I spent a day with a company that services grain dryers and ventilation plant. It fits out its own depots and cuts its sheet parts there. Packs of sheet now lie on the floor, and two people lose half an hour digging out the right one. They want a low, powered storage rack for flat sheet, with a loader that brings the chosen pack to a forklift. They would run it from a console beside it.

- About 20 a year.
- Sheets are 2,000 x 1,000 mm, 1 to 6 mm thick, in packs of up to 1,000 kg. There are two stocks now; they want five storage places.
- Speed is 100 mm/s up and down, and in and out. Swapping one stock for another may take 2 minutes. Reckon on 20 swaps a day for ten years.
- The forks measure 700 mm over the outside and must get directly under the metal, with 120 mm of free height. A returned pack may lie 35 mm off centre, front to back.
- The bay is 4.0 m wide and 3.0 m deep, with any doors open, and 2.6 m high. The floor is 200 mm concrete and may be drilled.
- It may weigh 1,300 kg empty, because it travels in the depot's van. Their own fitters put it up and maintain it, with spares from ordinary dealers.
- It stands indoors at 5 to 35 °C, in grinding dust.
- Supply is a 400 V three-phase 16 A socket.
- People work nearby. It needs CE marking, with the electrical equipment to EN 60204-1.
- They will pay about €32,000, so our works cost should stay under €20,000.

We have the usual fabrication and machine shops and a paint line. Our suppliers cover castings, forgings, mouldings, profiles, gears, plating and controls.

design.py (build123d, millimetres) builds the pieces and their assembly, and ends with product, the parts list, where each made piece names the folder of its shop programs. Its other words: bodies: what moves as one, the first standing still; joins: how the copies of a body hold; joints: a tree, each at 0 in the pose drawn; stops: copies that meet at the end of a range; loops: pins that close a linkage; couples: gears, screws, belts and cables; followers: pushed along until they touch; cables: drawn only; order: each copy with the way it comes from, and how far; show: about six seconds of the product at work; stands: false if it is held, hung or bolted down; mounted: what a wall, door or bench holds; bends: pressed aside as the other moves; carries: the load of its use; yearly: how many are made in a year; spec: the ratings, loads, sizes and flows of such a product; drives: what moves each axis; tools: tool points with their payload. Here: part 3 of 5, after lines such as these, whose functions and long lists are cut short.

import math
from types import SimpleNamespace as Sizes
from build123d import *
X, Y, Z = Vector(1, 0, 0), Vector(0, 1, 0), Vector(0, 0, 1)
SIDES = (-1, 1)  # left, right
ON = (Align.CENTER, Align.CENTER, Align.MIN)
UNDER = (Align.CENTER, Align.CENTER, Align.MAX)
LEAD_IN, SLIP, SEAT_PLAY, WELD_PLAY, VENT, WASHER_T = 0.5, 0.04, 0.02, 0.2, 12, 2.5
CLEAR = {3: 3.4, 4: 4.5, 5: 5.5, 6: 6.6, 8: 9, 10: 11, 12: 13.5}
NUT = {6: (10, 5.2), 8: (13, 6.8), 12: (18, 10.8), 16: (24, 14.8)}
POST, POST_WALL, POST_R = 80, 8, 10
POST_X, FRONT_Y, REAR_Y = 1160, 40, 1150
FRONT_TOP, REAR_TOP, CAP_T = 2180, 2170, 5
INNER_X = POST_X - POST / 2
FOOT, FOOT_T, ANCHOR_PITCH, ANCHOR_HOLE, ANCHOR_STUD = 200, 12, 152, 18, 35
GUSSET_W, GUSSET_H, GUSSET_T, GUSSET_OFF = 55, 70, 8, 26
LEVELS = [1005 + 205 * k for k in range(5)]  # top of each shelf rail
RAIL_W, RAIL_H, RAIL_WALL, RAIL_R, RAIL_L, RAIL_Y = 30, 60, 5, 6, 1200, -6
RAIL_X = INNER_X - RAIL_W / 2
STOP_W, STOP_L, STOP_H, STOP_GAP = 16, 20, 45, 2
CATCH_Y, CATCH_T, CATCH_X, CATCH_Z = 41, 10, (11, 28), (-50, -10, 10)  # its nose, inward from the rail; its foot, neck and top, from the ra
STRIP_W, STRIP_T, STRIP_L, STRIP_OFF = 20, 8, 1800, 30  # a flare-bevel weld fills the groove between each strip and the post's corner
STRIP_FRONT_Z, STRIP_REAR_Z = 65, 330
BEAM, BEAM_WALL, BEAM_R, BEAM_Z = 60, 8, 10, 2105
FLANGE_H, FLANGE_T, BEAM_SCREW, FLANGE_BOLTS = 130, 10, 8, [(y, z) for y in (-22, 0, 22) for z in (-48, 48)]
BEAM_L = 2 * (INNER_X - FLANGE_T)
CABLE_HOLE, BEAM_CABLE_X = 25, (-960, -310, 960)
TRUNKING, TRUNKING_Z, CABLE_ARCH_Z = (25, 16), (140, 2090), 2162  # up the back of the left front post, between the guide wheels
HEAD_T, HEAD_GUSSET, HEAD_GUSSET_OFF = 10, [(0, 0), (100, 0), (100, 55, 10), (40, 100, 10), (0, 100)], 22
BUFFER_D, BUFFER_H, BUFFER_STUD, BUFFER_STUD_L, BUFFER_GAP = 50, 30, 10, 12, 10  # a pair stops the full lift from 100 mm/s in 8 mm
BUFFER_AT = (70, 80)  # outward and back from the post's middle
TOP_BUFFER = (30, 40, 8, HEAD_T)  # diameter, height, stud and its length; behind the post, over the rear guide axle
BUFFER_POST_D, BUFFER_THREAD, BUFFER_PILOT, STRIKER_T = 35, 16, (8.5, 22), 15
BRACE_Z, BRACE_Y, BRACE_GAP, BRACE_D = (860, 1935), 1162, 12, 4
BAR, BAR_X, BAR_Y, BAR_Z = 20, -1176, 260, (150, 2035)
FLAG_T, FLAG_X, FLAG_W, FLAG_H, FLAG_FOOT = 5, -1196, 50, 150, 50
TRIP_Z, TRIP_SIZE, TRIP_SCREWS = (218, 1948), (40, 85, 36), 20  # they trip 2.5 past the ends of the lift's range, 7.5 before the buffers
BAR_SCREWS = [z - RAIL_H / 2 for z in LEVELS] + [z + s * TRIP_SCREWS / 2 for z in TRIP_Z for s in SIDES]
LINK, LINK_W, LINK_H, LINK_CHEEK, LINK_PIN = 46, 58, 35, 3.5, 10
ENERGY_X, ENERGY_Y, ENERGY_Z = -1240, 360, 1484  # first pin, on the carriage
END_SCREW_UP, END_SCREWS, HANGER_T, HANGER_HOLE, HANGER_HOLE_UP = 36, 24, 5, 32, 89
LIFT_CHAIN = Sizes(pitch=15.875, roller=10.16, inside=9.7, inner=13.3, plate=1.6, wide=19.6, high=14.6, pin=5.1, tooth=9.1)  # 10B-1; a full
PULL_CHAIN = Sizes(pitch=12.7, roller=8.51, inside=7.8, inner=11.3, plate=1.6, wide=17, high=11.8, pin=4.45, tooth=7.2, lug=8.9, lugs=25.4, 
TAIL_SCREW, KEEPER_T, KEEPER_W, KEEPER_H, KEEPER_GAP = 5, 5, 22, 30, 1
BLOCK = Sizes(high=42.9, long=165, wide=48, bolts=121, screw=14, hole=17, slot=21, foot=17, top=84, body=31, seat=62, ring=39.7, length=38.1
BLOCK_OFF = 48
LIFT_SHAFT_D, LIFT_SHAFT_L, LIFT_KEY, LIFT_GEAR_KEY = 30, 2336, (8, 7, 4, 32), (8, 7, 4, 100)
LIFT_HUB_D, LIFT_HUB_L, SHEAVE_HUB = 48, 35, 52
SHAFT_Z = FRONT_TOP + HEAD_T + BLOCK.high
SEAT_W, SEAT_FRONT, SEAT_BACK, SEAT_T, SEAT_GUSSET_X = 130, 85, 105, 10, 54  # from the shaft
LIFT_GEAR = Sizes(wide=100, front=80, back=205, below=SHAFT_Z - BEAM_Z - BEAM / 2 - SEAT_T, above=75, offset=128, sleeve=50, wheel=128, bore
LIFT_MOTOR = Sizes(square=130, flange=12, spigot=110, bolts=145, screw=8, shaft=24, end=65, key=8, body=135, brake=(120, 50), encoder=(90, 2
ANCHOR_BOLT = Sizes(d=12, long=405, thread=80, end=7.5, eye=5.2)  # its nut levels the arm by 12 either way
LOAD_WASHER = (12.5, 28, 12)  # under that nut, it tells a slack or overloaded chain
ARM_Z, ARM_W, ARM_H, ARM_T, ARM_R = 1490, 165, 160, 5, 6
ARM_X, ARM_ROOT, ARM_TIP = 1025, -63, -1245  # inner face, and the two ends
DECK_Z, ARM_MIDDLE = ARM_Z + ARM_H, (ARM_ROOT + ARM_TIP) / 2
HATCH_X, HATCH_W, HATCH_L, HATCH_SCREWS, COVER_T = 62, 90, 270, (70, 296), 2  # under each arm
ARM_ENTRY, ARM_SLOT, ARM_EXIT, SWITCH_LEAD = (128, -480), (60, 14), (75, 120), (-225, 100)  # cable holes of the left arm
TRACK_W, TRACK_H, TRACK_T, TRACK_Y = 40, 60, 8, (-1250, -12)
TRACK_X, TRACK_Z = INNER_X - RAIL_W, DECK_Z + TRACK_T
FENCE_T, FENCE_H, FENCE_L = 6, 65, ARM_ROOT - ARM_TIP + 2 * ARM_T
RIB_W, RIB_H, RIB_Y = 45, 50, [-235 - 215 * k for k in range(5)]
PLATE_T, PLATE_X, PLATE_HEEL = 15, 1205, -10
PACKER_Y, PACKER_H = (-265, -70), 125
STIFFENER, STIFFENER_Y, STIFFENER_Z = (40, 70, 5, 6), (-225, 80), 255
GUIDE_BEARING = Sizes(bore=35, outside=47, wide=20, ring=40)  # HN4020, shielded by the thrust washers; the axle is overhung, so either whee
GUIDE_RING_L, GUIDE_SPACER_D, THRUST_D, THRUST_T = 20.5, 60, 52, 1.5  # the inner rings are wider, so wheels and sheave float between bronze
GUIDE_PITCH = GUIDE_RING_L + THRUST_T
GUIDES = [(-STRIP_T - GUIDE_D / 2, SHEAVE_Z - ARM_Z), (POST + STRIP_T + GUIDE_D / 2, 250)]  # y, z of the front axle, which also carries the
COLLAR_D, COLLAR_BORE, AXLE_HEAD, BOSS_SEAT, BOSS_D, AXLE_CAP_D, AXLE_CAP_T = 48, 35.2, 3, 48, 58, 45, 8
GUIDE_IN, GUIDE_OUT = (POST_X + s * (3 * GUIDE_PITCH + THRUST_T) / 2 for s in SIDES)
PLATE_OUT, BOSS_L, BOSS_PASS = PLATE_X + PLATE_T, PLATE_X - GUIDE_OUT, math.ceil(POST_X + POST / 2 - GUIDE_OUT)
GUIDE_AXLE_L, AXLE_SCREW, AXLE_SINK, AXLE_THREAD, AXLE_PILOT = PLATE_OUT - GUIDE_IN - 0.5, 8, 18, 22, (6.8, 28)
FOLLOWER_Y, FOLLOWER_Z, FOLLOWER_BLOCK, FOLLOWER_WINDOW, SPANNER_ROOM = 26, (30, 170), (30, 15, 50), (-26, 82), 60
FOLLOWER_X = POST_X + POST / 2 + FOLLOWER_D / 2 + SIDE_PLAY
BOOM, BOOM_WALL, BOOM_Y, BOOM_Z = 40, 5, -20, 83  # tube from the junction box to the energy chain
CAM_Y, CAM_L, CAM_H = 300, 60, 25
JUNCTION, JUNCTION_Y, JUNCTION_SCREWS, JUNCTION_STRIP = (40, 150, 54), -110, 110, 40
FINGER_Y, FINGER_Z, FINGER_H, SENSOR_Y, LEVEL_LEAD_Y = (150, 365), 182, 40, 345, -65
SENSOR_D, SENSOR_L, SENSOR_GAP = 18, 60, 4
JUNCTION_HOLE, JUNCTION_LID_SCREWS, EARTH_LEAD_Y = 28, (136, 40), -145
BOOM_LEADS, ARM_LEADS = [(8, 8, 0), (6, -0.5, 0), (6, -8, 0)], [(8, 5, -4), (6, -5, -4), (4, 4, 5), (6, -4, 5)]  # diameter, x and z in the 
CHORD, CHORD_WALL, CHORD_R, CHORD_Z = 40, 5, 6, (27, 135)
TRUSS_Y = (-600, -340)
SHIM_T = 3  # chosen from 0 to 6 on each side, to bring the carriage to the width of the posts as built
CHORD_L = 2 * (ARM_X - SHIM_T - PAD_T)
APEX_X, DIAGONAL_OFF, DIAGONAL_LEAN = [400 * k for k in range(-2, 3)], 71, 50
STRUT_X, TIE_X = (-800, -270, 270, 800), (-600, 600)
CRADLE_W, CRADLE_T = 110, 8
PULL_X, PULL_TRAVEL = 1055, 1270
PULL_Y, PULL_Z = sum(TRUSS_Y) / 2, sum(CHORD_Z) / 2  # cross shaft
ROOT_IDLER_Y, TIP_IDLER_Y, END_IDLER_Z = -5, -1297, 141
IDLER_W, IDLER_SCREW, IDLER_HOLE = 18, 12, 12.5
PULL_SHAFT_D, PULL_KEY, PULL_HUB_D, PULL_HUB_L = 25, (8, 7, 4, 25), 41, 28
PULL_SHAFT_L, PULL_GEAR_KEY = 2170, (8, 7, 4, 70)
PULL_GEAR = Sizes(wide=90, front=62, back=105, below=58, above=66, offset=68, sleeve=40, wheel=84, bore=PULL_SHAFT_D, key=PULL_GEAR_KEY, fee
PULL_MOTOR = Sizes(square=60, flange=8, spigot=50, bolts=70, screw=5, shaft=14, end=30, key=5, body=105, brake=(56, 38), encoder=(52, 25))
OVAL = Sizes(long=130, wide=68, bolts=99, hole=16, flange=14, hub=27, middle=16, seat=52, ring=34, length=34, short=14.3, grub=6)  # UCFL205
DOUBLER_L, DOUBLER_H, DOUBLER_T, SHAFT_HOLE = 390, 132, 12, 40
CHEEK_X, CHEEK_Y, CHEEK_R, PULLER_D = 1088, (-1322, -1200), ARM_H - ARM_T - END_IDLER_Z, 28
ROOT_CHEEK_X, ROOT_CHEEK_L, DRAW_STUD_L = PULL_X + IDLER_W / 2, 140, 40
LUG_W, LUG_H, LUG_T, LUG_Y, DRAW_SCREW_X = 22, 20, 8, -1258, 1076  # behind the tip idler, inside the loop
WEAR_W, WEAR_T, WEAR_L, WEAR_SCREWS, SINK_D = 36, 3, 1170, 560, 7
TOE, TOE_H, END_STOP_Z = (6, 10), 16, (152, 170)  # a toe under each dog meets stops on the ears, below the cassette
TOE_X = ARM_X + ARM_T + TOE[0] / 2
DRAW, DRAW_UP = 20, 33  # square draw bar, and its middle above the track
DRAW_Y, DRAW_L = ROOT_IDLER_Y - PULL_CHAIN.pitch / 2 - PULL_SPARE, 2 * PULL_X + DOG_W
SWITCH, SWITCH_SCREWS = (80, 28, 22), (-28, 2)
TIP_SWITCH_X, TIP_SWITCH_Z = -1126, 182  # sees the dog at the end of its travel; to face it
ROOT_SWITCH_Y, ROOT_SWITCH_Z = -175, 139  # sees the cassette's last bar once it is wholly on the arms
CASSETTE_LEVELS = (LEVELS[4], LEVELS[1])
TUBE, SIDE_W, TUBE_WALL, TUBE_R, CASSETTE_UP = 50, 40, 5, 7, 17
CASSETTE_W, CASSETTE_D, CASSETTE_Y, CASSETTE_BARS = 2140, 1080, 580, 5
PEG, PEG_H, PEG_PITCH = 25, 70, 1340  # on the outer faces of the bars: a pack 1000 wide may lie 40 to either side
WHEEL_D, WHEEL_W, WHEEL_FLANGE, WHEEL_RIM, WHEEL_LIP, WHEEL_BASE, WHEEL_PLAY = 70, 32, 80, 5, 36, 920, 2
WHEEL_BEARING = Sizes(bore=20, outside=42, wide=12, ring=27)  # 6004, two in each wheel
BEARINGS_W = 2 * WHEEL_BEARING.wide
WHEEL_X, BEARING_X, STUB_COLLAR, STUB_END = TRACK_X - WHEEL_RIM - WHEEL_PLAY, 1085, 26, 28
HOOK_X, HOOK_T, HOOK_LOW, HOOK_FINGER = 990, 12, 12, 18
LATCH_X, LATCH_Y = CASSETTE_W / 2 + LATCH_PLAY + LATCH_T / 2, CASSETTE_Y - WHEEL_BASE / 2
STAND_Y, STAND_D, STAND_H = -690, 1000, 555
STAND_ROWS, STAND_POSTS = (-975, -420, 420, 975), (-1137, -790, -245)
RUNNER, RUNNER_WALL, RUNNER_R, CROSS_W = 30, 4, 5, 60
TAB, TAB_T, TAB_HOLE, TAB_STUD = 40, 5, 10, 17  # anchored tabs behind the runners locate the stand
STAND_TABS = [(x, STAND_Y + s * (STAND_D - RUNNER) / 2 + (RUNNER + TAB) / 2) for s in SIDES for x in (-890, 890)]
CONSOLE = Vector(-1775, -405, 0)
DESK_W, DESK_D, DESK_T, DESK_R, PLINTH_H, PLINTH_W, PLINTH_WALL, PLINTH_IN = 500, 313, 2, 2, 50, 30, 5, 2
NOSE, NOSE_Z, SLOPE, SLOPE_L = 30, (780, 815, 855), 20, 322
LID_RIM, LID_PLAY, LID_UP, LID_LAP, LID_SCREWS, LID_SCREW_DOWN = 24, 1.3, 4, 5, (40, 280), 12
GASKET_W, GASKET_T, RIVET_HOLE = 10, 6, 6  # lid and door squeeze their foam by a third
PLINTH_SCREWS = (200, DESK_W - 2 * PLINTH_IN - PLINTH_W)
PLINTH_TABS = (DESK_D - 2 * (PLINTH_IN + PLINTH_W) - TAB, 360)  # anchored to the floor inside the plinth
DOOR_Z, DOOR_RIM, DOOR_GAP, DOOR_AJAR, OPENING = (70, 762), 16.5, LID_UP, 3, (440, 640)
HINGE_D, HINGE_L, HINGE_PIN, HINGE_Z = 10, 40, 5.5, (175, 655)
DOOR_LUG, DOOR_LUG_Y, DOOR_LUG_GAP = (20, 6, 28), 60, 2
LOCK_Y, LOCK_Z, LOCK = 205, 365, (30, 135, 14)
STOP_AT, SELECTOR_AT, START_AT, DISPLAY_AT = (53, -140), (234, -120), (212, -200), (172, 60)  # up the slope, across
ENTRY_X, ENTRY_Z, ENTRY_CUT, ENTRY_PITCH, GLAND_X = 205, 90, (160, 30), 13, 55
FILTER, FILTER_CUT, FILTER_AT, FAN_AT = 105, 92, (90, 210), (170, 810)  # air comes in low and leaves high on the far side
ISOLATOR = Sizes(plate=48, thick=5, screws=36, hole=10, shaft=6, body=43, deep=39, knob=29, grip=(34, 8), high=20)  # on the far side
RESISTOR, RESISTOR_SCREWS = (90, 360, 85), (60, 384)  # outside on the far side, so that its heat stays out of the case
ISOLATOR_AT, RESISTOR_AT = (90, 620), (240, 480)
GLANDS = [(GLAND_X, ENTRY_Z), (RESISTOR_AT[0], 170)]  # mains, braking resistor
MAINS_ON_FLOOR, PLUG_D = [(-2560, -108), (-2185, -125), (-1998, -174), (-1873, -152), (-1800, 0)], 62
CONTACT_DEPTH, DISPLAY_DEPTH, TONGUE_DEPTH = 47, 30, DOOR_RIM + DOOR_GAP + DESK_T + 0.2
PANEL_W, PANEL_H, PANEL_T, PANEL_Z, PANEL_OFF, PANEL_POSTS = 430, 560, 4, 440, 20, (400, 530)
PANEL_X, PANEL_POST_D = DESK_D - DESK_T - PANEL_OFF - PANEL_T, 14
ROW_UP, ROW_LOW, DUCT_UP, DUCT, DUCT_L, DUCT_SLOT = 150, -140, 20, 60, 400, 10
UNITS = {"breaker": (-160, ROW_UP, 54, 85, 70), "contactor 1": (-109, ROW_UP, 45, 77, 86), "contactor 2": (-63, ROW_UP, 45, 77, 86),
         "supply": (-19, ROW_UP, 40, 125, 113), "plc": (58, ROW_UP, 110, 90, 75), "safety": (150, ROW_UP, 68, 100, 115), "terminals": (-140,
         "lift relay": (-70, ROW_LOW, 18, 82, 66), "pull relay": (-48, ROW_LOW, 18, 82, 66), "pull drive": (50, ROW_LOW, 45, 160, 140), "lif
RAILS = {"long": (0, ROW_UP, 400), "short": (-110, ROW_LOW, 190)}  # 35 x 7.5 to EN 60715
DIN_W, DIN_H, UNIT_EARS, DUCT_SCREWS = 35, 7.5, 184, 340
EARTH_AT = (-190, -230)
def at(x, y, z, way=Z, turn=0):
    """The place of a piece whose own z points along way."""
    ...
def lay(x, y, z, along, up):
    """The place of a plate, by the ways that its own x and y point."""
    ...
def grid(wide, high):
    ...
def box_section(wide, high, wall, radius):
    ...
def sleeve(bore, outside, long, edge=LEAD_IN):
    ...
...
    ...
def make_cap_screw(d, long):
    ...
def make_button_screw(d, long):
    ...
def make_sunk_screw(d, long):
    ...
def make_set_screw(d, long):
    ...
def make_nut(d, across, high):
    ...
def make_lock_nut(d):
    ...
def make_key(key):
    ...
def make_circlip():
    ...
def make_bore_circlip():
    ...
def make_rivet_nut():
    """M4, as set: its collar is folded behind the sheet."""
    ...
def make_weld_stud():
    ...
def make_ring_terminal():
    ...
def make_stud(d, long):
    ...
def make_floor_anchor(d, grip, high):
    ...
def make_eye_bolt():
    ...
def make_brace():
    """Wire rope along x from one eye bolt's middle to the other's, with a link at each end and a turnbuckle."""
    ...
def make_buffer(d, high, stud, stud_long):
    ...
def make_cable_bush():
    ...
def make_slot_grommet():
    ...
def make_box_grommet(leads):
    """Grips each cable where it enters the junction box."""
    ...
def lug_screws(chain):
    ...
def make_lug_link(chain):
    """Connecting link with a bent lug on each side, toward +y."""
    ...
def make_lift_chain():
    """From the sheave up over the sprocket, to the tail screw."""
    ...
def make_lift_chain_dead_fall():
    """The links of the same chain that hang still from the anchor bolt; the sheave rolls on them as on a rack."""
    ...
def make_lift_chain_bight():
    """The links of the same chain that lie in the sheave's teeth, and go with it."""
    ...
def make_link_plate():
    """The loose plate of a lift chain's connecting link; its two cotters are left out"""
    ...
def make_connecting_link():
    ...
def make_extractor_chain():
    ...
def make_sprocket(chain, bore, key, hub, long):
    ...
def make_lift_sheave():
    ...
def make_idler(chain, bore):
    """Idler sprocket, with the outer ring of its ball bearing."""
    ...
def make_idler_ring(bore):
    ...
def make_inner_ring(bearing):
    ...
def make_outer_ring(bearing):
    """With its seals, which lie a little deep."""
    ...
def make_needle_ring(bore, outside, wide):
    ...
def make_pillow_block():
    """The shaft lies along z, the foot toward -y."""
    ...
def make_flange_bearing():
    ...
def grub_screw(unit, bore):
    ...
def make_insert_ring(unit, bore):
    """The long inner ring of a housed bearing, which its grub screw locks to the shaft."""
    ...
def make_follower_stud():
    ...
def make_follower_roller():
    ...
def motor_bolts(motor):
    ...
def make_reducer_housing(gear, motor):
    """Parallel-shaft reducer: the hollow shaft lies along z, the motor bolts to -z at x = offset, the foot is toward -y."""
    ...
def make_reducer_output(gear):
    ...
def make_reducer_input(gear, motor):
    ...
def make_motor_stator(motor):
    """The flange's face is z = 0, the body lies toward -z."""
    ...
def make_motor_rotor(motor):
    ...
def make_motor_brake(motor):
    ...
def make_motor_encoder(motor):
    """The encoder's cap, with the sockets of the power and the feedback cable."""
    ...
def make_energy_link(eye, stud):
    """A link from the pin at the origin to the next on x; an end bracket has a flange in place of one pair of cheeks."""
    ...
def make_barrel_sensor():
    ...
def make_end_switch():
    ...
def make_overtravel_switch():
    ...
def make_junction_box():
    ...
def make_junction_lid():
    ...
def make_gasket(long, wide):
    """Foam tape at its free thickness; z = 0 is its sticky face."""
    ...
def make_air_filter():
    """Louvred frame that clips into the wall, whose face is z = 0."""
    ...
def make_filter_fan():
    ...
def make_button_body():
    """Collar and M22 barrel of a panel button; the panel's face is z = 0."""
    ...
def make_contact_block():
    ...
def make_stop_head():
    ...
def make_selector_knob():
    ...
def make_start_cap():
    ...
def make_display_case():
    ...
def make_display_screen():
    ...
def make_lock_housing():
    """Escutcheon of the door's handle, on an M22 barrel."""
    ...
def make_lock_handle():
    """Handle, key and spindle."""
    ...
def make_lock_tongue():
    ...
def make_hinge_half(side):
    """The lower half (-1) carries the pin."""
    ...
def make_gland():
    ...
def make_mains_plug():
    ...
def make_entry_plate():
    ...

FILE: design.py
def make_panel_unit(name):
    """A servo drive: a ribbed case on a back plate with two ears."""
    wide, high, deep = UNITS[name][2:]
    with BuildPart() as unit:
        Box(wide, UNIT_EARS + 14, 3, align=ON)
        with GridLocations(0, UNIT_EARS, 1, 2):
            Hole(CLEAR[4] / 2)
        Box(wide, high, deep, align=ON)
        with Locations((0, 0, deep)):
            with GridLocations(0, 12, 1, 9):
                Box(wide - 14, 5, 6, mode=Mode.SUBTRACT)
    return unit.part


def make_braking_resistor():
    """A slotted guard over the element, on a back plate."""
    with BuildPart() as resistor:
        Box(RESISTOR[0], RESISTOR_SCREWS[1] + 16, DESK_T, align=ON)
        with Locations(*grid(*RESISTOR_SCREWS)):
            Hole(CLEAR[4] / 2)
        Box(*RESISTOR, align=ON)
        with Locations((0, 0, RESISTOR[2])):
            with GridLocations(0, 20, 1, 16):
                Box(RESISTOR[0] - 20, 8, 6, mode=Mode.SUBTRACT)
    return resistor.part


def make_isolator():
    """The contact stack, behind the wall whose outer face is z = 0."""
    with BuildPart() as body:
        with BuildSketch(Plane.XY.offset(-DESK_T)):
            RectangleRounded(ISOLATOR.body, ISOLATOR.body, 2)
        extrude(amount=-ISOLATOR.deep)
        with Locations((0, 0, -DESK_T)):
            Hole(ISOLATOR.shaft / 2 + 0.05, 10)
            with Locations(*ISOLATOR_SCREWS):
                Hole(4 / 2, 12)
    return body.part


def make_isolator_plate():
    with BuildPart() as plate:
        with BuildSketch():
            RectangleRounded(ISOLATOR.plate, ISOLATOR.plate, 3)
        extrude(amount=ISOLATOR.thick)
        Hole(ISOLATOR.shaft / 2 + 0.05)
        with Locations(*ISOLATOR_SCREWS):
            Hole(CLEAR[4] / 2)
    return plate.part


def make_isolator_knob():
    with BuildPart() as knob:
        with Locations((0, 0, ISOLATOR.thick)):
            Cylinder(ISOLATOR.knob / 2, 4, align=ON)
            Cylinder(ISOLATOR.shaft / 2, ISOLATOR.thick + DESK_T + 9, align=UNDER)
        with BuildSketch(Plane.XY.offset(ISOLATOR.thick)):
            SlotOverall(*ISOLATOR.grip, rotation=90)
        extrude(amount=ISOLATOR.high)
        with Locations(at(0, 0, ISOLATOR.thick + ISOLATOR.high / 2, X)):
            Hole(8 / 2)  # for a padlock
    return knob.part


def make_wiring_duct():
    with BuildPart() as duct:
        Box(DUCT_L, DUCT, DUCT, align=ON)
        with Locations((0, 0, DUCT / 2)):
            Box(DUCT_L, DUCT - 4, DUCT - 4, mode=Mode.SUBTRACT)
            with GridLocations(DUCT_SLOT, 0, DUCT_L // DUCT_SLOT - 1, 1):
                Box(DUCT_SLOT - 3, DUCT, DUCT - 16, mode=Mode.SUBTRACT)
        with Locations((0, 0, DUCT)):
            Box(DUCT_L, DUCT - 14, 6, mode=Mode.SUBTRACT)
        with GridLocations(DUCT_SCREWS, 0, 2, 1):
            Hole(CLEAR[4] / 2)
    return duct.part


def make_trunking():
    with BuildPart() as trunking:
        extrude(box_section(*TRUNKING, 1, 1.5), amount=TRUNKING_Z[1] - TRUNKING_Z[0])
    return trunking.part


# ---------------------------------------------------------------- places

PAIRS = [(s, a) for s in SIDES for a in SIDES]
HEAD_TOP = FRONT_TOP + HEAD_T
TOP_SHAFT = at(0, SHAFT_Y, SHAFT_Z, X)
TOP_SPROCKETS = [at(s * POST_X, SHAFT_Y, SHAFT_Z, -s * X) for s in SIDES]
TOP_BLOCKS = [lay(s * (POST_X - BLOCK_OFF), SHAFT_Y, SHAFT_Z, s * Y, -Z) for s in SIDES]
BLOCK_BOLTS = [at(s * (POST_X - BLOCK_OFF), SHAFT_Y + a * BLOCK.bolts / 2, HEAD_TOP + BLOCK.foot) for s, a in PAIRS]
CHAIN_PLANES = [at(s * POST_X, 0, 0, X) for s in SIDES]
ANCHOR_SEATS = [at(s * POST_X, ANCHOR_Y, HEAD_TOP) for s in SIDES]
LIFT_LINKS = [lay(s * POST_X, ANCHOR_Y, ANCHOR_Z - LIFT_CHAIN.pitch / 2, Z, -s * Y) for s in SIDES]
BUFFER_SEATS = [at(s * (POST_X + BUFFER_AT[0]), FRONT_Y + BUFFER_AT[1], BUFFER_Z) for s in SIDES]
TOP_MOTOR = TOP_SHAFT * Pos(LIFT_GEAR.offset, 0, -LIFT_GEAR.wide / 2)
EYES = [at(s * INNER_X, BRACE_Y - s * a * BRACE_GAP / 2, z, -s * X) for s in SIDES for a, z in zip(SIDES, BRACE_Z)]

CROSS_Z, IDLERS_Z = ARM_Z + PULL_Z, ARM_Z + END_IDLER_Z
CROSS_GEAR = at(0, PULL_Y, CROSS_Z, X)
CROSS_SHAFT = at(0, PULL_Y, CROSS_Z, X, PULL_KEY_UP)
CROSS_MOTOR = CROSS_GEAR * Pos(PULL_GEAR.offset, 0, -PULL_GEAR.wide / 2)
CROSS_SPROCKETS = [at(s * PULL_X, PULL_Y, CROSS_Z, s * X, s * PULL_KEY_UP) for s in SIDES]
PAD_SEATS = [lay(s * ARM_X, y, CROSS_Z, a * Y, -s * a * Z) for s in SIDES for a, y in zip(SIDES, TRUSS_Y)]
OVAL_RINGS = [lay(s * (ARM_X - OVAL.middle), PULL_Y, CROSS_Z, s * Z, Y) for s in SIDES]
PULL_LUGS = [at(s * PULL_X, DRAW_Y, PULL_RUN_Z, X) for s in SIDES]
OVAL_BOLTS = [at(s * (ARM_X - OVAL.flange), PULL_Y, CROSS_Z + a * OVAL.bolts / 2, -s * X) for s, a in PAIRS]
ARM_IDLERS = [at(s * PULL_X, y, z, X, gap) for s in SIDES for y, z, gap in PULL_IDLERS]
GUIDE_AXES = [(s, y, ARM_Z + z) for s in SIDES for y, z in GUIDES]
GUIDE_WHEELS = [at(s * (POST_X + a * GUIDE_PITCH), y, z, s * a * X) for s, y, z in GUIDE_AXES for a in SIDES]
SHEAVES = [at(s * POST_X, y, z, X) for s, y, z in GUIDE_AXES[::2]]
FOLLOWERS = [at(s * FOLLOWER_X, FOLLOWER_Y, ARM_Z + z, Y) for s in SIDES for z in FOLLOWER_Z]
JUNCTION_BOX = at(-PLATE_OUT, JUNCTION_Y, ARM_Z + BOOM_Z, -X)
SWITCHES = [at(TIP_SWITCH_X, ARM_TIP - 2 * ARM_T, ARM_Z + TIP_SWITCH_Z, -Y), at(-ARM_X, ROOT_SWITCH_Y, ARM_Z + ROOT_SWITCH_Z, X, 90)]
IDLER_NUT_X = (ROOT_CHEEK_X + ARM_T, CHEEK_X + ARM_T, ROOT_CHEEK_X, ROOT_CHEEK_X)
ENERGY_LINKS = [at(ENERGY_X, y, z, X, heading) for y, z, heading in ENERGY_PINS]
STOP_Y = (WHEEL_BASE + WHEEL_D + STOP_L) / 2 + STOP_GAP

STUBS = [at(s * BEARING_X, CASSETTE_Y + a * WHEEL_BASE / 2, z + WHEEL_D / 2, s * X) for z in CASSETTE_LEVELS for s, a in PAIRS]
WHEEL_SEATS = [p * Pos(0, 0, z) for p in STUBS for z in (0, WHEEL_BEARING.wide)]
LATCHES = [at(s * LATCH_X, LATCH_Y, z + WHEEL_D / 2, X) for z in CASSETTE_LEVELS for s in SIDES]
CASSETTE_ROWS = [CASSETTE_Y + (CASSETTE_D - TUBE) * (k / (CASSETTE_BARS - 1) - 0.5) for k in range(CASSETTE_BARS)]

DESK = Pos(CONSOLE)
LID = DESK * Pos(-NOSE, 0, NOSE_Z[2]) * Rot(0, -SLOPE, 0) * Pos(0, 0, LID_UP)
BUTTONS = [LID * Pos(u, v, DESK_T) for u, v in (STOP_AT, SELECTOR_AT, START_AT)]
SCREEN = LID * Pos(*DISPLAY_AT, DESK_T)
HINGE = DESK * Pos(0, -(DESK_W + HINGE_D) / 2, 0)
DOOR = HINGE * Rot(0, 0, DOOR_AJAR) * at(-DOOR_RIM - DOOR_GAP, (DESK_W + HINGE_D) / 2, sum(DOOR_Z) / 2, X)
HANDLE = DOOR * at(LOCK_Y, LOCK_Z - sum(DOOR_Z) / 2, 0, -Z, 180)
PANEL = DESK * lay(PANEL_X, 0, PANEL_Z, -Y, Z)
ON_PANEL = {name: PANEL * Pos(u, v) for name, (u, v, *_) in {**UNITS, **RAILS}.items()}
LID_NUTS = [LID * at(u, s * DESK_W / 2, -LID_SCREW_DOWN - LID_UP, s * Y) for s in SIDES for u in LID_SCREWS]
MAIN_SWITCH, RESISTOR_WALL = (DESK * at(x, DESK_W / 2, z, Y) for x, z in (ISOLATOR_AT, RESISTOR_AT))
RESISTOR_NUTS = [RESISTOR_WALL * Pos(u, v) for u, v in grid(*RESISTOR_SCREWS)]
PLINTH_FEET = [DESK * Pos(DESK_D / 2 + u, v) for u, v in grid(*PLINTH_TABS)]
EARTH_STUDS = [DESK * at(100, 170, PLINTH_H + DESK_T), DOOR * at(-180, -250, DESK_T), LID * at(270, 190, 0, -Z, 90),  # case, door, lid
               at(30 - POST_X, FRONT_Y + 72, FOOT_T, Z, 90), at(-PLATE_OUT, EARTH_LEAD_Y, ARM_Z + 180, -X, 90)]  # rack, carriage


def copies(piece, places):
    return [place * piece for place in places]


if __name__ == "__main__":
    assembly = Compound(children=[
        *copies(make_front_foot(), [at(-POST_X, FRONT_Y, FOOT_T, -Z, 180), at(POST_X, FRONT_Y, 0)]),  # Front foot
        *copies(make_rear_foot(), [at(s * POST_X, REAR_Y, 0) for s in SIDES]),  # Rear foot
        *copies(make_front_post(), [lay(s * POST_X, FRONT_Y, 0, s * X, s * Y) for s in SIDES]),  # Front post
        at(-POST_X, REAR_Y, 0) * make_left_rear_post(),  # Left rear post-1
        at(POST_X, REAR_Y, 0) * make_right_rear_post(),  # Right rear post-1
        *copies(make_post_cap(), [at(s * POST_X, REAR_Y, REAR_TOP) for s in SIDES]),  # Post cap
        *copies(make_gusset(), [lay(s * POST_X + a * POST / 2, FRONT_Y + b * GUSSET_OFF, FOOT_T, a * X, Z) for s, a in PAIRS for b in SIDES] + [lay(s * SEAT_GUSSET_X, FRONT_Y - BEAM / 2, BEAM_Z + BEAM / 2, -Z, -Y) for s in SIDES]),  # Gusset
        *copies(make_head_plate(), [at(-POST_X, FRONT_Y, FRONT_TOP + HEAD_T, -Z, 180), at(POST_X, FRONT_Y, FRONT_TOP)]),  # Head plate
        *copies(make_head_gusset(), [lay(s * POST_X + a * HEAD_GUSSET_OFF, 0, FRONT_TOP, -Y, -Z) for s, a in PAIRS]),  # Head gusset
        *copies(make_chain_keeper(), [at(s * POST_X, SHAFT_Y, SHAFT_Z, X) for s in SIDES]),  # Chain keeper
        *copies(make_shelf_rail(), [at(s * RAIL_X, RAIL_Y, z - RAIL_H / 2, Y) for s in SIDES for z in LEVELS]),  # Shelf rail
        *copies(make_wheel_stop(), [at(s * RAIL_X, CASSETTE_Y + STOP_Y, z) for s in SIDES for z in LEVELS]),  # Wheel stop

        *copies(make_catch(), [lay(s * TRACK_X, CATCH_Y, z, -s * X, Z) for s in SIDES for z in LEVELS]),  # Catch
        *copies(make_guide_strip(), [at(s * POST_X + a * STRIP_OFF, FRONT_Y + b * (POST + STRIP_T) / 2, z) for s in SIDES for b, z in zip(SIDES, (STRIP_FRONT_Z, STRIP_REAR_Z)) for a in SIDES]),  # Guide strip
        *copies(make_tie_beam(), [at(0, y, BEAM_Z) for y in (FRONT_Y, REAR_Y)]),  # Tie beam
        *copies(make_beam_flange(), [at(s * INNER_X, y, BEAM_Z, -s * X) for y in (FRONT_Y, REAR_Y) for s in SIDES]),  # Beam flange
        *copies(make_cap_screw(BEAM_SCREW, 20), [at(s * BEAM_L / 2, y + u, BEAM_Z + v, -s * X) for s in SIDES for y in (FRONT_Y, REAR_Y) for u, v in FLANGE_BOLTS]),  # Beam screw
        at(0, SHAFT_Y, BEAM_Z + BEAM / 2) * make_reducer_seat(),  # Reducer seat-1
        *copies(make_floor_anchor(16, FOOT_T, ANCHOR_STUD), [at(s * (POST_X + u), y + v, 0) for s in SIDES for y, holes in ((FRONT_Y, FRONT_ANCHORS), (REAR_Y, REAR_ANCHORS)) for u, v in holes]),  # Floor anchor
        *copies(make_eye_bolt(), EYES),  # Eye bolt
        *copies(make_brace(), [lay(s * BRACE_RUN / 2, BRACE_Y + s * BRACE_GAP / 2, BRACE_Z[0], Vector(-s * BRACE_RUN, 0, BRACE_RISE), Y) for s in SIDES]),  # Brace
        *copies(make_buffer_post(), BUFFER_SEATS),  # Buffer post
        *copies(make_buffer(BUFFER_D, BUFFER_H, BUFFER_STUD, BUFFER_STUD_L), BUFFER_SEATS),  # Buffer
        *copies(make_buffer(*TOP_BUFFER), [at(s * POST_X, GUIDES[1][0], FRONT_TOP, -Z) for s in SIDES]),  # Top buffer
        at(-POST_X, POST + TRUNKING[1] / 2, TRUNKING_Z[0]) * make_trunking(),  # Trunking-1
        *copies(make_cable_bush(), [at(x, FRONT_Y + BEAM / 2, BEAM_Z, Y) for x in BEAM_CABLE_X] + [at(-ARM_X, y, ARM_Z + z, X) for y, z in ARM_HOLES]),  # Grommet
        at(-ARM_X - ARM_ENTRY[0], ARM_ENTRY[1], ARM_Z) * make_slot_grommet(),  # Slot grommet-1
        *copies(make_level_flag(), [at(-INNER_X, BAR_Y + BAR / 2, z - RAIL_H / 2) for z in LEVELS]),  # Level flag
        at(BAR_X, BAR_Y, 0) * make_sensor_bar(),  # Sensor bar-1
        *copies(make_cap_screw(5, 25), [at(BAR_X, BAR_Y - BAR / 2, z, -Y) for z in BAR_SCREWS]),  # Bar screw
        *copies(make_overtravel_switch(), [at(BAR_X, BAR_Y + BAR / 2, z, Y) for z in TRIP_Z]),  # Overtravel sensor
        at(FLAG_X - SENSOR_GAP, SENSOR_Y, ARM_Z + FINGER_Z, -X) * make_barrel_sensor(),  # Barrel sensor-1
        *copies(make_nut(SENSOR_D, 24, 4), [at((a - 1) * HANGER_T / 2 - PLATE_OUT, SENSOR_Y, ARM_Z + FINGER_Z, a * X) for a in SIDES]),  # Sensor nut

        TOP_SHAFT * make_lift_shaft(),  # Lift shaft-1
        TOP_SHAFT * Pos(LIFT_SHAFT_D / 2 - LIFT_KEY[2], 0) * make_key(LIFT_GEAR_KEY),  # Lift middle key-1
        *copies(make_key(LIFT_KEY), [TOP_SHAFT * Pos(LIFT_SHAFT_D / 2 - LIFT_KEY[2], 0, z) for z in LIFT_KEYS]),  # Lift key
        *copies(make_sprocket(LIFT_CHAIN, LIFT_SHAFT_D, LIFT_KEY, LIFT_HUB_D, LIFT_HUB_L), TOP_SPROCKETS),  # Lift sprocket
        *copies(make_set_screw(6, 8), [p * at(-LIFT_SHAFT_D / 2 - 8, 0, LIFT_HUB_L / 2, -X) for p in TOP_SPROCKETS]),  # Lift set screw
        *copies(make_pillow_block(), [at(*p.position, X) for p in TOP_BLOCKS]),  # Pillow block
        *copies(make_insert_ring(BLOCK, LIFT_SHAFT_D), TOP_BLOCKS),  # Pillow block ring
        *copies(sleeve(15, 28, WASHER_T, 0), BLOCK_BOLTS),  # Block washer
        *copies(make_cap_screw(BLOCK.screw, 30), [p * Pos(0, 0, WASHER_T) for p in BLOCK_BOLTS]),  # Block screw
        TOP_SHAFT * make_reducer_housing(LIFT_GEAR, LIFT_MOTOR),  # Lift reducer housing-1
        TOP_SHAFT * make_reducer_output(LIFT_GEAR),  # Lift reducer output-1
        TOP_SHAFT * Pos(LIFT_GEAR.offset, 0) * make_reducer_input(LIFT_GEAR, LIFT_MOTOR),  # Lift reducer input-1
        *copies(make_cap_screw(12, 30), [at(u, SHAFT_Y + v, BEAM_Z + BEAM / 2, -Z) for u, v in feet(LIFT_GEAR)]),  # Lift reducer screw
        TOP_MOTOR * make_motor_stator(LIFT_MOTOR),  # Lift stator-1
        TOP_MOTOR * make_motor_rotor(LIFT_MOTOR),  # Lift rotor-1
        TOP_MOTOR * make_motor_brake(LIFT_MOTOR),  # Lift brake-1
        TOP_MOTOR * make_motor_encoder(LIFT_MOTOR),  # Lift encoder-1
        *copies(make_cap_screw(8, 25), [TOP_MOTOR * at(u, v, -LIFT_MOTOR.flange, -Z) for u, v in motor_bolts(LIFT_MOTOR)]),  # Lift flange screw
        *copies(make_lift_chain(), CHAIN_PLANES),  # Lift chain
        *copies(make_lift_chain_dead_fall(), CHAIN_PLANES),  # Lift chain dead fall
        *copies(make_lift_chain_bight(), CHAIN_PLANES),  # Lift chain bight
        *copies(make_cap_screw(TAIL_SCREW, POST), [at(s * INNER_X, TAIL_Y, TAIL_Z, -s * X) for s in SIDES]),  # Tail screw
        *copies(make_anchor_bolt(), [at(s * POST_X, ANCHOR_Y, ANCHOR_Z, Z, 90) for s in SIDES]),  # Anchor bolt
        *copies(sleeve(*LOAD_WASHER), ANCHOR_SEATS),  # Load washer
        *copies(make_lock_nut(ANCHOR_BOLT.d), [p * Pos(0, 0, LOAD_WASHER[2]) for p in ANCHOR_SEATS]),  # Anchor lock nut
        *copies(make_connecting_link(), LIFT_LINKS),  # Connecting link
        *copies(make_link_plate(), LIFT_LINKS),  # Link plate

        at(-ARM_X, 0, ARM_Z) * make_left_arm_top(),  # Left arm top-1
        at(ARM_X, 0, ARM_Z) * make_right_arm_top(),  # Right arm top-1
        at(-ARM_X, 0, ARM_Z) * make_left_arm_bottom(),  # Left arm bottom-1
        at(ARM_X, 0, ARM_Z) * make_right_arm_bottom(),  # Right arm bottom-1
        *copies(make_arm_end(), [lay(s * ARM_X, y, ARM_Z, s * X, Z) for s in SIDES for y in (ARM_TIP - ARM_T / 2, ARM_ROOT + ARM_T / 2)]),  # Arm end
        *copies(make_doubler(), [at(s * (ARM_X + ARM_T + DOUBLER_T / 2), PULL_Y, CROSS_Z, X) for s in SIDES]),  # Doubler
        *copies(make_arm_cover(), [at(s * (ARM_X + HATCH_X), PULL_Y, ARM_Z - COVER_T) for s in SIDES]),  # Arm cover
        *copies(make_button_screw(5, 8), [at(s * (ARM_X + HATCH_X) + u, PULL_Y + v, ARM_Z - COVER_T, -Z) for s in SIDES for u, v in grid(*HATCH_SCREWS)]),  # Cover screw
        *copies(make_track(), [lay(s * (TRACK_X + TRACK_W), sum(TRACK_Y) / 2, DECK_Z, -s * X, Z) for s in SIDES]),  # Track
        *copies(make_wheel_stop(), [at(s * RAIL_X, CASSETTE_Y - PULL_TRAVEL - STOP_Y, TRACK_Z) for s in SIDES]),  # Track stop
        *copies(make_fence(), [at(s * (TRACK_X + TRACK_W + FENCE_T / 2), ARM_MIDDLE, DECK_Z + FENCE_H / 2, Y) for s in SIDES]),  # Fence
        *copies(make_fence_rib(), [lay(s * (TRACK_X + TRACK_W + FENCE_T), y, DECK_Z, s * X, Z) for s in SIDES for y in RIB_Y]),  # Fence rib
        *copies(make_wear_strip(), [at(s * PULL_X, ARM_MIDDLE, DECK_Z) for s in SIDES]),  # Wear strip
        *copies(make_sunk_screw(3, 8), [at(s * PULL_X, ARM_MIDDLE + k * WEAR_SCREWS, DECK_Z + WEAR_T) for s in SIDES for k in (-1, 0, 1)]),  # Strip screw
        *copies(make_tip_cheek(), [at(s * CHEEK_X, TIP_IDLER_Y, IDLERS_Z, s * X) for s in SIDES]),  # Tip cheek
        *copies(make_take_up_lug(), [lay(s * DRAW_SCREW_X, LUG_Y, IDLERS_Z, s * X, s * Z) for s in SIDES]),  # Take-up lug
        *copies(make_take_up_collar(), [at(s * (PULL_X + IDLER_W / 2), TIP_IDLER_Y, IDLERS_Z, s * X, 180) for s in SIDES]),  # Take-up collar
        *copies(make_stud(6, DRAW_STUD_L), [at(s * DRAW_SCREW_X, TIP_IDLER_Y + IDLER_HOLE / 2 + 1, IDLERS_Z, -Y) for s in SIDES]),  # Draw stud
        *copies(make_nut(6, *NUT[6]), [at(s * DRAW_SCREW_X, LUG_Y - LUG_T, IDLERS_Z, -Y) for s in SIDES]),  # Draw nut
        *copies(make_root_cheek(), [at(s * (ROOT_CHEEK_X + ARM_T / 2), ROOT_IDLER_Y, IDLERS_Z, X) for s in SIDES]),  # Root cheek
        *copies(make_end_stop(), [at(s * TOE_X, y, ARM_Z + END_STOP_Z[0]) for s in SIDES for y in END_STOP_Y]),  # End stop
        *copies(make_cable_conduit(), [at(-ARM_X - wall, y, ARM_Z + z, -X) for wall, (y, z) in zip((ARM_T + DOUBLER_T, ARM_T), ARM_HOLES)]),  # Cable conduit
        *copies(make_carriage_plate(), [at(s * (PLATE_X + PLATE_T / 2), 0, ARM_Z, X) for s in SIDES]),  # Carriage plate
        *copies(make_striker(), [at(s * (POST_X + BUFFER_AT[0]), FRONT_Y + BUFFER_AT[1], ARM_Z + PLATE_HEEL - STRIKER_T / 2, Y) for s in SIDES]),  # Striker
        *copies(make_packer(), [at(s * (ARM_X + ARM_W), sum(PACKER_Y) / 2, ARM_Z + ARM_H / 2, s * X) for s in SIDES]),  # Packer
        *copies(make_stiffener(), [at(s * (PLATE_OUT + STIFFENER[0] / 2), STIFFENER_Y[0], ARM_Z + STIFFENER_Z, Y) for s in SIDES]),  # Stiffener
        *copies(make_guide_boss(), [at(s * GUIDE_OUT, y, z, s * X) for s, y, z in GUIDE_AXES]),  # Guide boss
        *copies(make_guide_axle(), [at(s * GUIDE_IN, y, z, s * X) for s, y, z in GUIDE_AXES]),  # Guide axle
        *copies(make_guide_spacer(), [at(s * POST_X - GUIDE_RING_L / 2, y, z, X) for s, y, z in GUIDE_AXES[1::2]]),  # Guide spacer
        *copies(make_axle_cap(), [at(s * PLATE_OUT, y, z, s * X) for s, y, z in GUIDE_AXES]),  # Axle cap
        *copies(make_sunk_screw(AXLE_SCREW, 25), [at(s * (PLATE_OUT + AXLE_CAP_T), y, z, s * X) for s, y, z in GUIDE_AXES]),  # Axle screw
        *copies(make_guide_wheel(), GUIDE_WHEELS),  # Guide wheel
        *copies(make_lift_sheave(), SHEAVES),  # Lift sheave
        *copies(make_needle_ring(GUIDE_BEARING.bore, GUIDE_BEARING.ring, GUIDE_RING_L), GUIDE_WHEELS + SHEAVES),  # Guide bearing inner ring
        *copies(make_needle_ring(GUIDE_BEARING.ring + 0.1, GUIDE_BEARING.outside, GUIDE_BEARING.wide), GUIDE_WHEELS + SHEAVES),  # Guide bearing outer ring
        *copies(sleeve(COLLAR_BORE, THRUST_D, THRUST_T, 0), [at(s * (GUIDE_IN + k * GUIDE_PITCH), y, z, s * X) for s, y, z in GUIDE_AXES for k in range(4)]),  # Thrust washer
        *copies(make_follower_block(), FOLLOWERS),  # Follower block
        *copies(make_follower_stud(), FOLLOWERS),  # Follower stud
        *copies(make_follower_roller(), [p * Pos(0, 0, 1) for p in FOLLOWERS]),  # Follower roller
        *copies(make_nut(16, *NUT[16]), [p * at(0, 0, -FOLLOWER_BLOCK[1], -Z) for p in FOLLOWERS]),  # Follower nut
        at(ENERGY_X, BOOM_Y, ARM_Z + BOOM_Z, Y) * make_cable_boom(),  # Cable boom-1
        at(ENERGY_X, ENERGY_Y - LINK_H / 2, ENERGY_Z, -Y) * make_chain_plate(),  # Chain plate-1
        at(-PLATE_X - PLATE_T / 2, CAM_Y, ARM_Z + BOOM_Z, Y) * make_switch_cam(),  # Switch cam-1
        at(-PLATE_OUT - HANGER_T, SENSOR_Y, ARM_Z + FINGER_Z, X) * make_sensor_finger(),  # Sensor finger-1
        SWITCHES[0] * Pos(0, 0, -ARM_T) * make_switch_plate(),  # Switch plate-1
        *copies(make_end_switch(), SWITCHES),  # Arm sensor
        *copies(make_cap_screw(4, 25), [p * Pos(x, 0, SWITCH[2] - 1) for p in SWITCHES for x in SWITCH_SCREWS]),  # Arm sensor screw
        JUNCTION_BOX * make_junction_box(),  # Junction box-1
        JUNCTION_BOX * Pos(0, 0, JUNCTION[0] - 2) * make_junction_lid(),  # Junction lid-1
        *copies(make_button_screw(4, 10), [JUNCTION_BOX * Pos(u, v, JUNCTION[0]) for u, v in grid(*JUNCTION_LID_SCREWS)]),  # Junction lid screw
        at(ENERGY_X, JUNCTION_Y + JUNCTION[1] / 2, ARM_Z + BOOM_Z, Y) * make_box_grommet(BOOM_LEADS),  # Rear box grommet-1
        at(ENERGY_X, JUNCTION_Y - JUNCTION[1] / 2, ARM_Z + BOOM_Z, -Y) * make_box_grommet(ARM_LEADS),  # Front box grommet-1
        *copies(make_button_screw(5, 12), [JUNCTION_BOX * Pos(s * JUNCTION_SCREWS / 2, 0, 3) for s in SIDES]),  # Junction screw
        ENERGY_LINKS[0] * Pos(-LINK, 0) * make_energy_link(False, True),  # Energy chain moving end-1
        *copies(make_energy_link(True, True), ENERGY_LINKS[:-1]),  # Energy chain link
        ENERGY_LINKS[-1] * make_energy_link(True, False),  # Energy chain fixed end-1
        at(ENERGY_X, FIXED_Y + LINK_H / 2 + HANGER_T, FIXED_Z, -Y) * make_chain_hanger(),  # Chain hanger-1
        *copies(make_button_screw(5, 10), [at(ENERGY_X + a * END_SCREWS / 2, y + b * (LINK_H / 2 - LINK_CHEEK), z + END_SCREW_UP, -b * Y) for b, y, z in ((-1, ENERGY_Y, ENERGY_Z), (1, FIXED_Y, FIXED_Z)) for a in SIDES]),  # End screw

        *copies(make_chord(), [at(0, y, ARM_Z + z, X) for y in TRUSS_Y for z in CHORD_Z]),  # Chord
        *copies(make_diagonal(), [lay(x - s * DIAGONAL_OFF, TRUSS_Y[0], CROSS_Z, s * X, s * Y) * Rot(0, DIAGONAL_LEAN, 0) for x in APEX_X for s in SIDES]),  # Diagonal
        *copies(make_strut(), [at(x, TRUSS_Y[1], CROSS_Z) for x in STRUT_X]),  # Strut
        *copies(make_lattice_tie(), [at(x, PULL_Y, ARM_Z + z, Y) for z in CHORD_Z for x in TIE_X]),  # Lattice tie
        *copies(make_lattice_pad(), [p * Pos(0, 0, SHIM_T) for p in PAD_SEATS]),  # Lattice pad
        *copies(make_lattice_shim(), PAD_SEATS),  # Lattice shim
        *copies(make_cap_screw(10, 30), [at(s * CHORD_L / 2, PULL_Y + u, CROSS_Z + v, -s * X) for s in SIDES for u, v in PAD_SCREWS]),  # Pad screw
        at(0, PULL_Y, CROSS_Z - PULL_GEAR.below - CRADLE_T) * make_reducer_cradle(),  # Reducer cradle-1
        CROSS_SHAFT * make_extractor_shaft(),  # Extractor shaft-1
        CROSS_SHAFT * Pos(PULL_SHAFT_D / 2 - PULL_KEY[2], 0) * make_key(PULL_GEAR_KEY),  # Extractor middle key-1
        *copies(make_key(PULL_KEY), [CROSS_SHAFT * Pos(PULL_SHAFT_D / 2 - PULL_KEY[2], 0, z) for z in PULL_KEYS]),  # Extractor key
        *copies(make_sprocket(PULL_CHAIN, PULL_SHAFT_D, PULL_KEY, PULL_HUB_D, PULL_HUB_L), CROSS_SPROCKETS),  # Extractor sprocket
        *copies(make_set_screw(6, 8), [p * at(-PULL_SHAFT_D / 2 - 8, 0, PULL_HUB_L / 2, -X) for p in CROSS_SPROCKETS]),  # Extractor set screw
        *copies(make_flange_bearing(), [at(s * ARM_X, PULL_Y, CROSS_Z, -s * X) for s in SIDES]),  # Flange bearing
        *copies(make_insert_ring(OVAL, PULL_SHAFT_D), OVAL_RINGS),  # Flange bearing ring
        *copies(make_set_screw(BLOCK.grub, BLOCK.grub), [p * grub_screw(BLOCK, LIFT_SHAFT_D) for p in TOP_BLOCKS]),  # Block grub screw
        *copies(make_set_screw(OVAL.grub, OVAL.grub), [p * grub_screw(OVAL, PULL_SHAFT_D) for p in OVAL_RINGS]),  # Flange grub screw
        *copies(sleeve(13, 24, WASHER_T, 0), OVAL_BOLTS),  # Flange washer
        *copies(make_cap_screw(12, 35), [p * Pos(0, 0, WASHER_T) for p in OVAL_BOLTS]),  # Flange screw
        CROSS_GEAR * make_reducer_housing(PULL_GEAR, PULL_MOTOR),  # Extractor reducer housing-1
        CROSS_SHAFT * make_reducer_output(PULL_GEAR),  # Extractor reducer output-1
        CROSS_GEAR * Pos(PULL_GEAR.offset, 0) * make_reducer_input(PULL_GEAR, PULL_MOTOR),  # Extractor reducer input-1
        *copies(make_cap_screw(8, 20), [at(u, PULL_Y + v, CROSS_Z - PULL_GEAR.below - CRADLE_T, -Z) for u, v in feet(PULL_GEAR)]),  # Extractor reducer screw
        CROSS_MOTOR * make_motor_stator(PULL_MOTOR),  # Extractor stator-1
        CROSS_MOTOR * make_motor_rotor(PULL_MOTOR),  # Extractor rotor-1
        CROSS_MOTOR * make_motor_brake(PULL_MOTOR),  # Extractor brake-1
        CROSS_MOTOR * make_motor_encoder(PULL_MOTOR),  # Extractor encoder-1
        *copies(make_cap_screw(5, 16), [CROSS_MOTOR * at(u, v, -PULL_MOTOR.flange, -Z) for u, v in motor_bolts(PULL_MOTOR)]),  # Extractor flange screw
        *copies(make_idler(PULL_CHAIN, IDLER_SCREW), ARM_IDLERS),  # Arm idler
        *copies(make_idler_ring(IDLER_SCREW), ARM_IDLERS),  # Arm idler ring
        *copies(make_ear_spacer(), [at(s * (ARM_X + ARM_T), y, z, s * X) for s in SIDES for y, z, _ in PULL_IDLERS[:2]]),  # Ear spacer
        *copies(make_snub_spacer(), [at(s * (ARM_X + ARM_T + DOUBLER_T), y, z, s * X) for s in SIDES for y, z, _ in PULL_IDLERS[2:]]),  # Snub spacer
        *copies(make_cap_screw(IDLER_SCREW, 55), [at(s * ARM_X, y, z, -s * X) for s in SIDES for y, z, _ in PULL_IDLERS[2:]]),  # Idler screw
        *copies(make_cap_screw(IDLER_SCREW, 60), [at(s * ARM_X, ROOT_IDLER_Y, IDLERS_Z, -s * X) for s in SIDES]),  # Root idler screw
        *copies(make_cap_screw(IDLER_SCREW, 80), [at(s * ARM_X, TIP_IDLER_Y, IDLERS_Z, -s * X) for s in SIDES]),  # Tip idler screw
        *copies(make_nut(IDLER_SCREW, *NUT[IDLER_SCREW]), [at(s * x, y, z, s * X) for s in SIDES for x, (y, z, _) in zip(IDLER_NUT_X, PULL_IDLERS)]),  # Idler nut
        *copies(make_extractor_chain(), [at(s * PULL_X, 0, ARM_Z, X) for s in SIDES]),  # Extractor chain
        *copies(make_dog(), [at(s * PULL_X, DRAW_Y, DOG_Z) for s in SIDES]),  # Dog
        *copies(make_dog_toe(), [at(s * TOE_X, DRAW_Y, DOG_Z) for s in SIDES]),  # Dog toe
        *copies(make_lug_link(PULL_CHAIN), PULL_LUGS),  # Extractor lug link
        *copies(make_cap_screw(PULL_CHAIN.screw, 12), [p * q for p in PULL_LUGS for q in lug_screws(PULL_CHAIN)]),  # Dog screw
        at(0, DRAW_Y, DRAW_Z, X) * make_draw_bar(),  # Draw bar-1

        *copies(make_cassette_side(), [at(s * (CASSETTE_W - SIDE_W) / 2, CASSETTE_Y, z + CASSETTE_UP + TUBE / 2, -Y) for z in CASSETTE_LEVELS for s in SIDES]),  # Cassette side
        *copies(make_cassette_bar(), [at(0, y, z + CASSETTE_UP + TUBE / 2, X) for z in CASSETTE_LEVELS for y in CASSETTE_ROWS]),  # Cassette bar
        *copies(make_peg(), [at(u, CASSETTE_Y + v, z + CASSETTE_UP) for z in CASSETTE_LEVELS for u, v in grid(PEG_PITCH, CASSETTE_D + PEG)]),  # Peg
        *copies(make_hook(), [at(s * HOOK_X, DRAW_Y, z + DRAW_UP, X) for z in CASSETTE_LEVELS for s in SIDES]),  # Hook
        *copies(make_stub_axle(), STUBS),  # Stub axle
        *copies(make_latch(), LATCHES),  # Latch

        *copies(make_cassette_wheel(), [p * Pos(0, 0, WHEEL_X - BEARING_X) for p in STUBS]),  # Cassette wheel
        *copies(make_inner_ring(WHEEL_BEARING), WHEEL_SEATS),  # Wheel bearing inner ring
        *copies(make_outer_ring(WHEEL_BEARING), WHEEL_SEATS),  # Wheel bearing outer ring
        *copies(make_circlip(), [p * Pos(0, 0, BEARINGS_W) for p in STUBS]),  # Circlip
        *copies(make_bore_circlip(), [p * Pos(0, 0, BEARINGS_W) for p in STUBS]),  # Bore circlip

        *copies(make_stand_runner(), [at(0, STAND_Y + s * (STAND_D - RUNNER) / 2, RUNNER / 2, X) for s in SIDES]),  # Stand runner
        *copies(make_stand_member(), [at(x, STAND_Y, 1.5 * RUNNER, -Y) for x in STAND_ROWS]),  # Stand member
        *copies(make_stand_post(), [at(x, y, 2 * RUNNER) for x in STAND_ROWS for y in STAND_POSTS]),  # Stand post
        *copies(make_stand_cap(), [at(x, y, STAND_H - CAP_T) for x in STAND_ROWS for y in STAND_POSTS]),  # Stand cap
        *copies(make_stand_tab(), [at(x, y, 0) for x, y in STAND_TABS]),  # Stand tab
        *copies(make_floor_anchor(8, TAB_T, TAB_STUD), [at(x, y, 0) for x, y in STAND_TABS]),  # Stand anchor

        *copies(make_plinth_front(), [DESK * lay((DESK_D + s * (DESK_D - 2 * PLINTH_IN - PLINTH_W)) / 2, 0, PLINTH_H / 2, s * X, Z) for s in SIDES]),  # Plinth front
        *copies(make_plinth_side(), [DESK * lay(DESK_D / 2, s * PLINTH_SCREWS[1] / 2, PLINTH_H / 2, s * Y, Z) for s in SIDES]),  # Plinth side
        *copies(make_stand_tab(), PLINTH_FEET),  # Plinth tab
        *copies(make_floor_anchor(8, TAB_T, TAB_STUD), PLINTH_FEET),  # Plinth anchor
        *copies(make_button_screw(5, 8), [DESK * Pos(DESK_D / 2 + u, v, PLINTH_H + DESK_T) for u, v in grid(*PLINTH_SCREWS)]),  # Plinth screw
        DESK * Pos(DESK_D / 2, 0, PLINTH_H) * make_console_floor(),  # Console floor-1
        DESK * at(0, (DESK_T - DESK_W) / 2, 0, -Y) * make_console_near_side(),  # Console near side-1
        DESK * at(0, (DESK_W - DESK_T) / 2, 0, -Y) * make_console_far_side(),  # Console far side-1
        DESK * make_console_front(),  # Console front-1
        DESK * make_console_back(),  # Console back-1
        LID * make_console_lid(),  # Console lid-1
        LID * Pos(SLOPE_L / 2, 0) * make_gasket(SLOPE_L + GASKET_W, DESK_W + 2 * (LID_PLAY - DESK_R)),  # Lid gasket-1
        DESK * at(0, 0, sum(DOOR_Z) / 2, X) * make_gasket(DESK_W, DOOR_Z[1] - DOOR_Z[0] + GASKET_W - DESK_T),  # Door gasket-1
        *copies(make_rivet_nut(), LID_NUTS + RESISTOR_NUTS),  # Rivet nut
        *copies(make_button_screw(4, 12), [p * Pos(0, 0, LID_PLAY + DESK_T) for p in LID_NUTS]),  # Lid screw
        DESK * at(FILTER_AT[0], DESK_W / 2, FILTER_AT[1], Y) * make_air_filter(),  # Air filter-1
        DESK * at(FAN_AT[0], DESK_W / 2, FAN_AT[1], Y) * make_filter_fan(),  # Filter fan-1
        DOOR * make_console_door(),  # Console door-1
        DOOR * Pos(DOOR_LUG_Y, (OPENING[1] - DOOR_LUG[1]) / 2 - DOOR_LUG_GAP, DESK_T) * make_door_lug(),  # Door lug-1
        *copies(make_hinge_half(-1), [HINGE * Pos(0, 0, z) for z in HINGE_Z]),  # Hinge pin half
        *copies(make_hinge_half(1), [HINGE * at(0, 0, z, Z, DOOR_AJAR) for z in HINGE_Z]),  # Hinge socket half
        HANDLE * make_lock_housing(),  # Lock housing-1
        HANDLE * make_lock_handle(),  # Lock handle-1
        HANDLE * make_lock_tongue(),  # Lock tongue-1
        HANDLE * at(0, 0, -TONGUE_DEPTH - 3, -Z) * make_button_screw(5, 8),  # Tongue screw-1
        *copies(make_nut(22, 27, 5), [p * at(0, 0, -DESK_T, -Z) for p in BUTTONS + [HANDLE]]),  # Ring nut
        BUTTONS[0] * make_button_body(),  # Stop body-1
        BUTTONS[0] * make_stop_head(),  # Stop head-1
        BUTTONS[1] * make_button_body(),  # Selector body-1
        BUTTONS[1] * make_selector_knob(),  # Selector head-1
        BUTTONS[2] * make_button_body(),  # Start body-1
        BUTTONS[2] * make_start_cap(),  # Start head-1
        *copies(make_contact_block(), BUTTONS),  # Contact block
        SCREEN * make_display_case(),  # Display case-1
        SCREEN * make_display_screen(),  # Display screen-1
        *copies(make_gland(), [DESK * at(x, DESK_W / 2, z, Y) for x, z in GLANDS]),  # Gland
        *copies(make_nut(20, 26, 6), [DESK * at(x, DESK_W / 2 - DESK_T, z, -Y) for x, z in GLANDS]),  # Gland nut
        DESK * at(ENTRY_X, DESK_W / 2, ENTRY_Z, Y) * make_entry_plate(),  # Entry grommet-1
        at(*MAINS_ON_FLOOR[0], PLUG_D / 2, -X) * make_mains_plug(),  # Mains plug-1
        *copies(make_panel_post(), [PANEL * at(u, v, -PANEL_T, -Z) for u, v in grid(*PANEL_POSTS)]),  # Panel post
        PANEL * make_mounting_panel(),  # Mounting panel-1
        *copies(make_button_screw(6, 12), [PANEL * Pos(u, v) for u, v in grid(*PANEL_POSTS)]),  # Panel screw
        PANEL * at(*EARTH_AT, -PANEL_T, -Z) * make_cap_screw(6, 16),  # Earth screw-1
        *copies(make_weld_stud(), EARTH_STUDS),  # Earth stud
        *copies(make_ring_terminal(), [p * Pos(0, 0, 1) for p in EARTH_STUDS] + [PANEL * at(*EARTH_AT, 0, Z, 90)]),  # Earth terminal
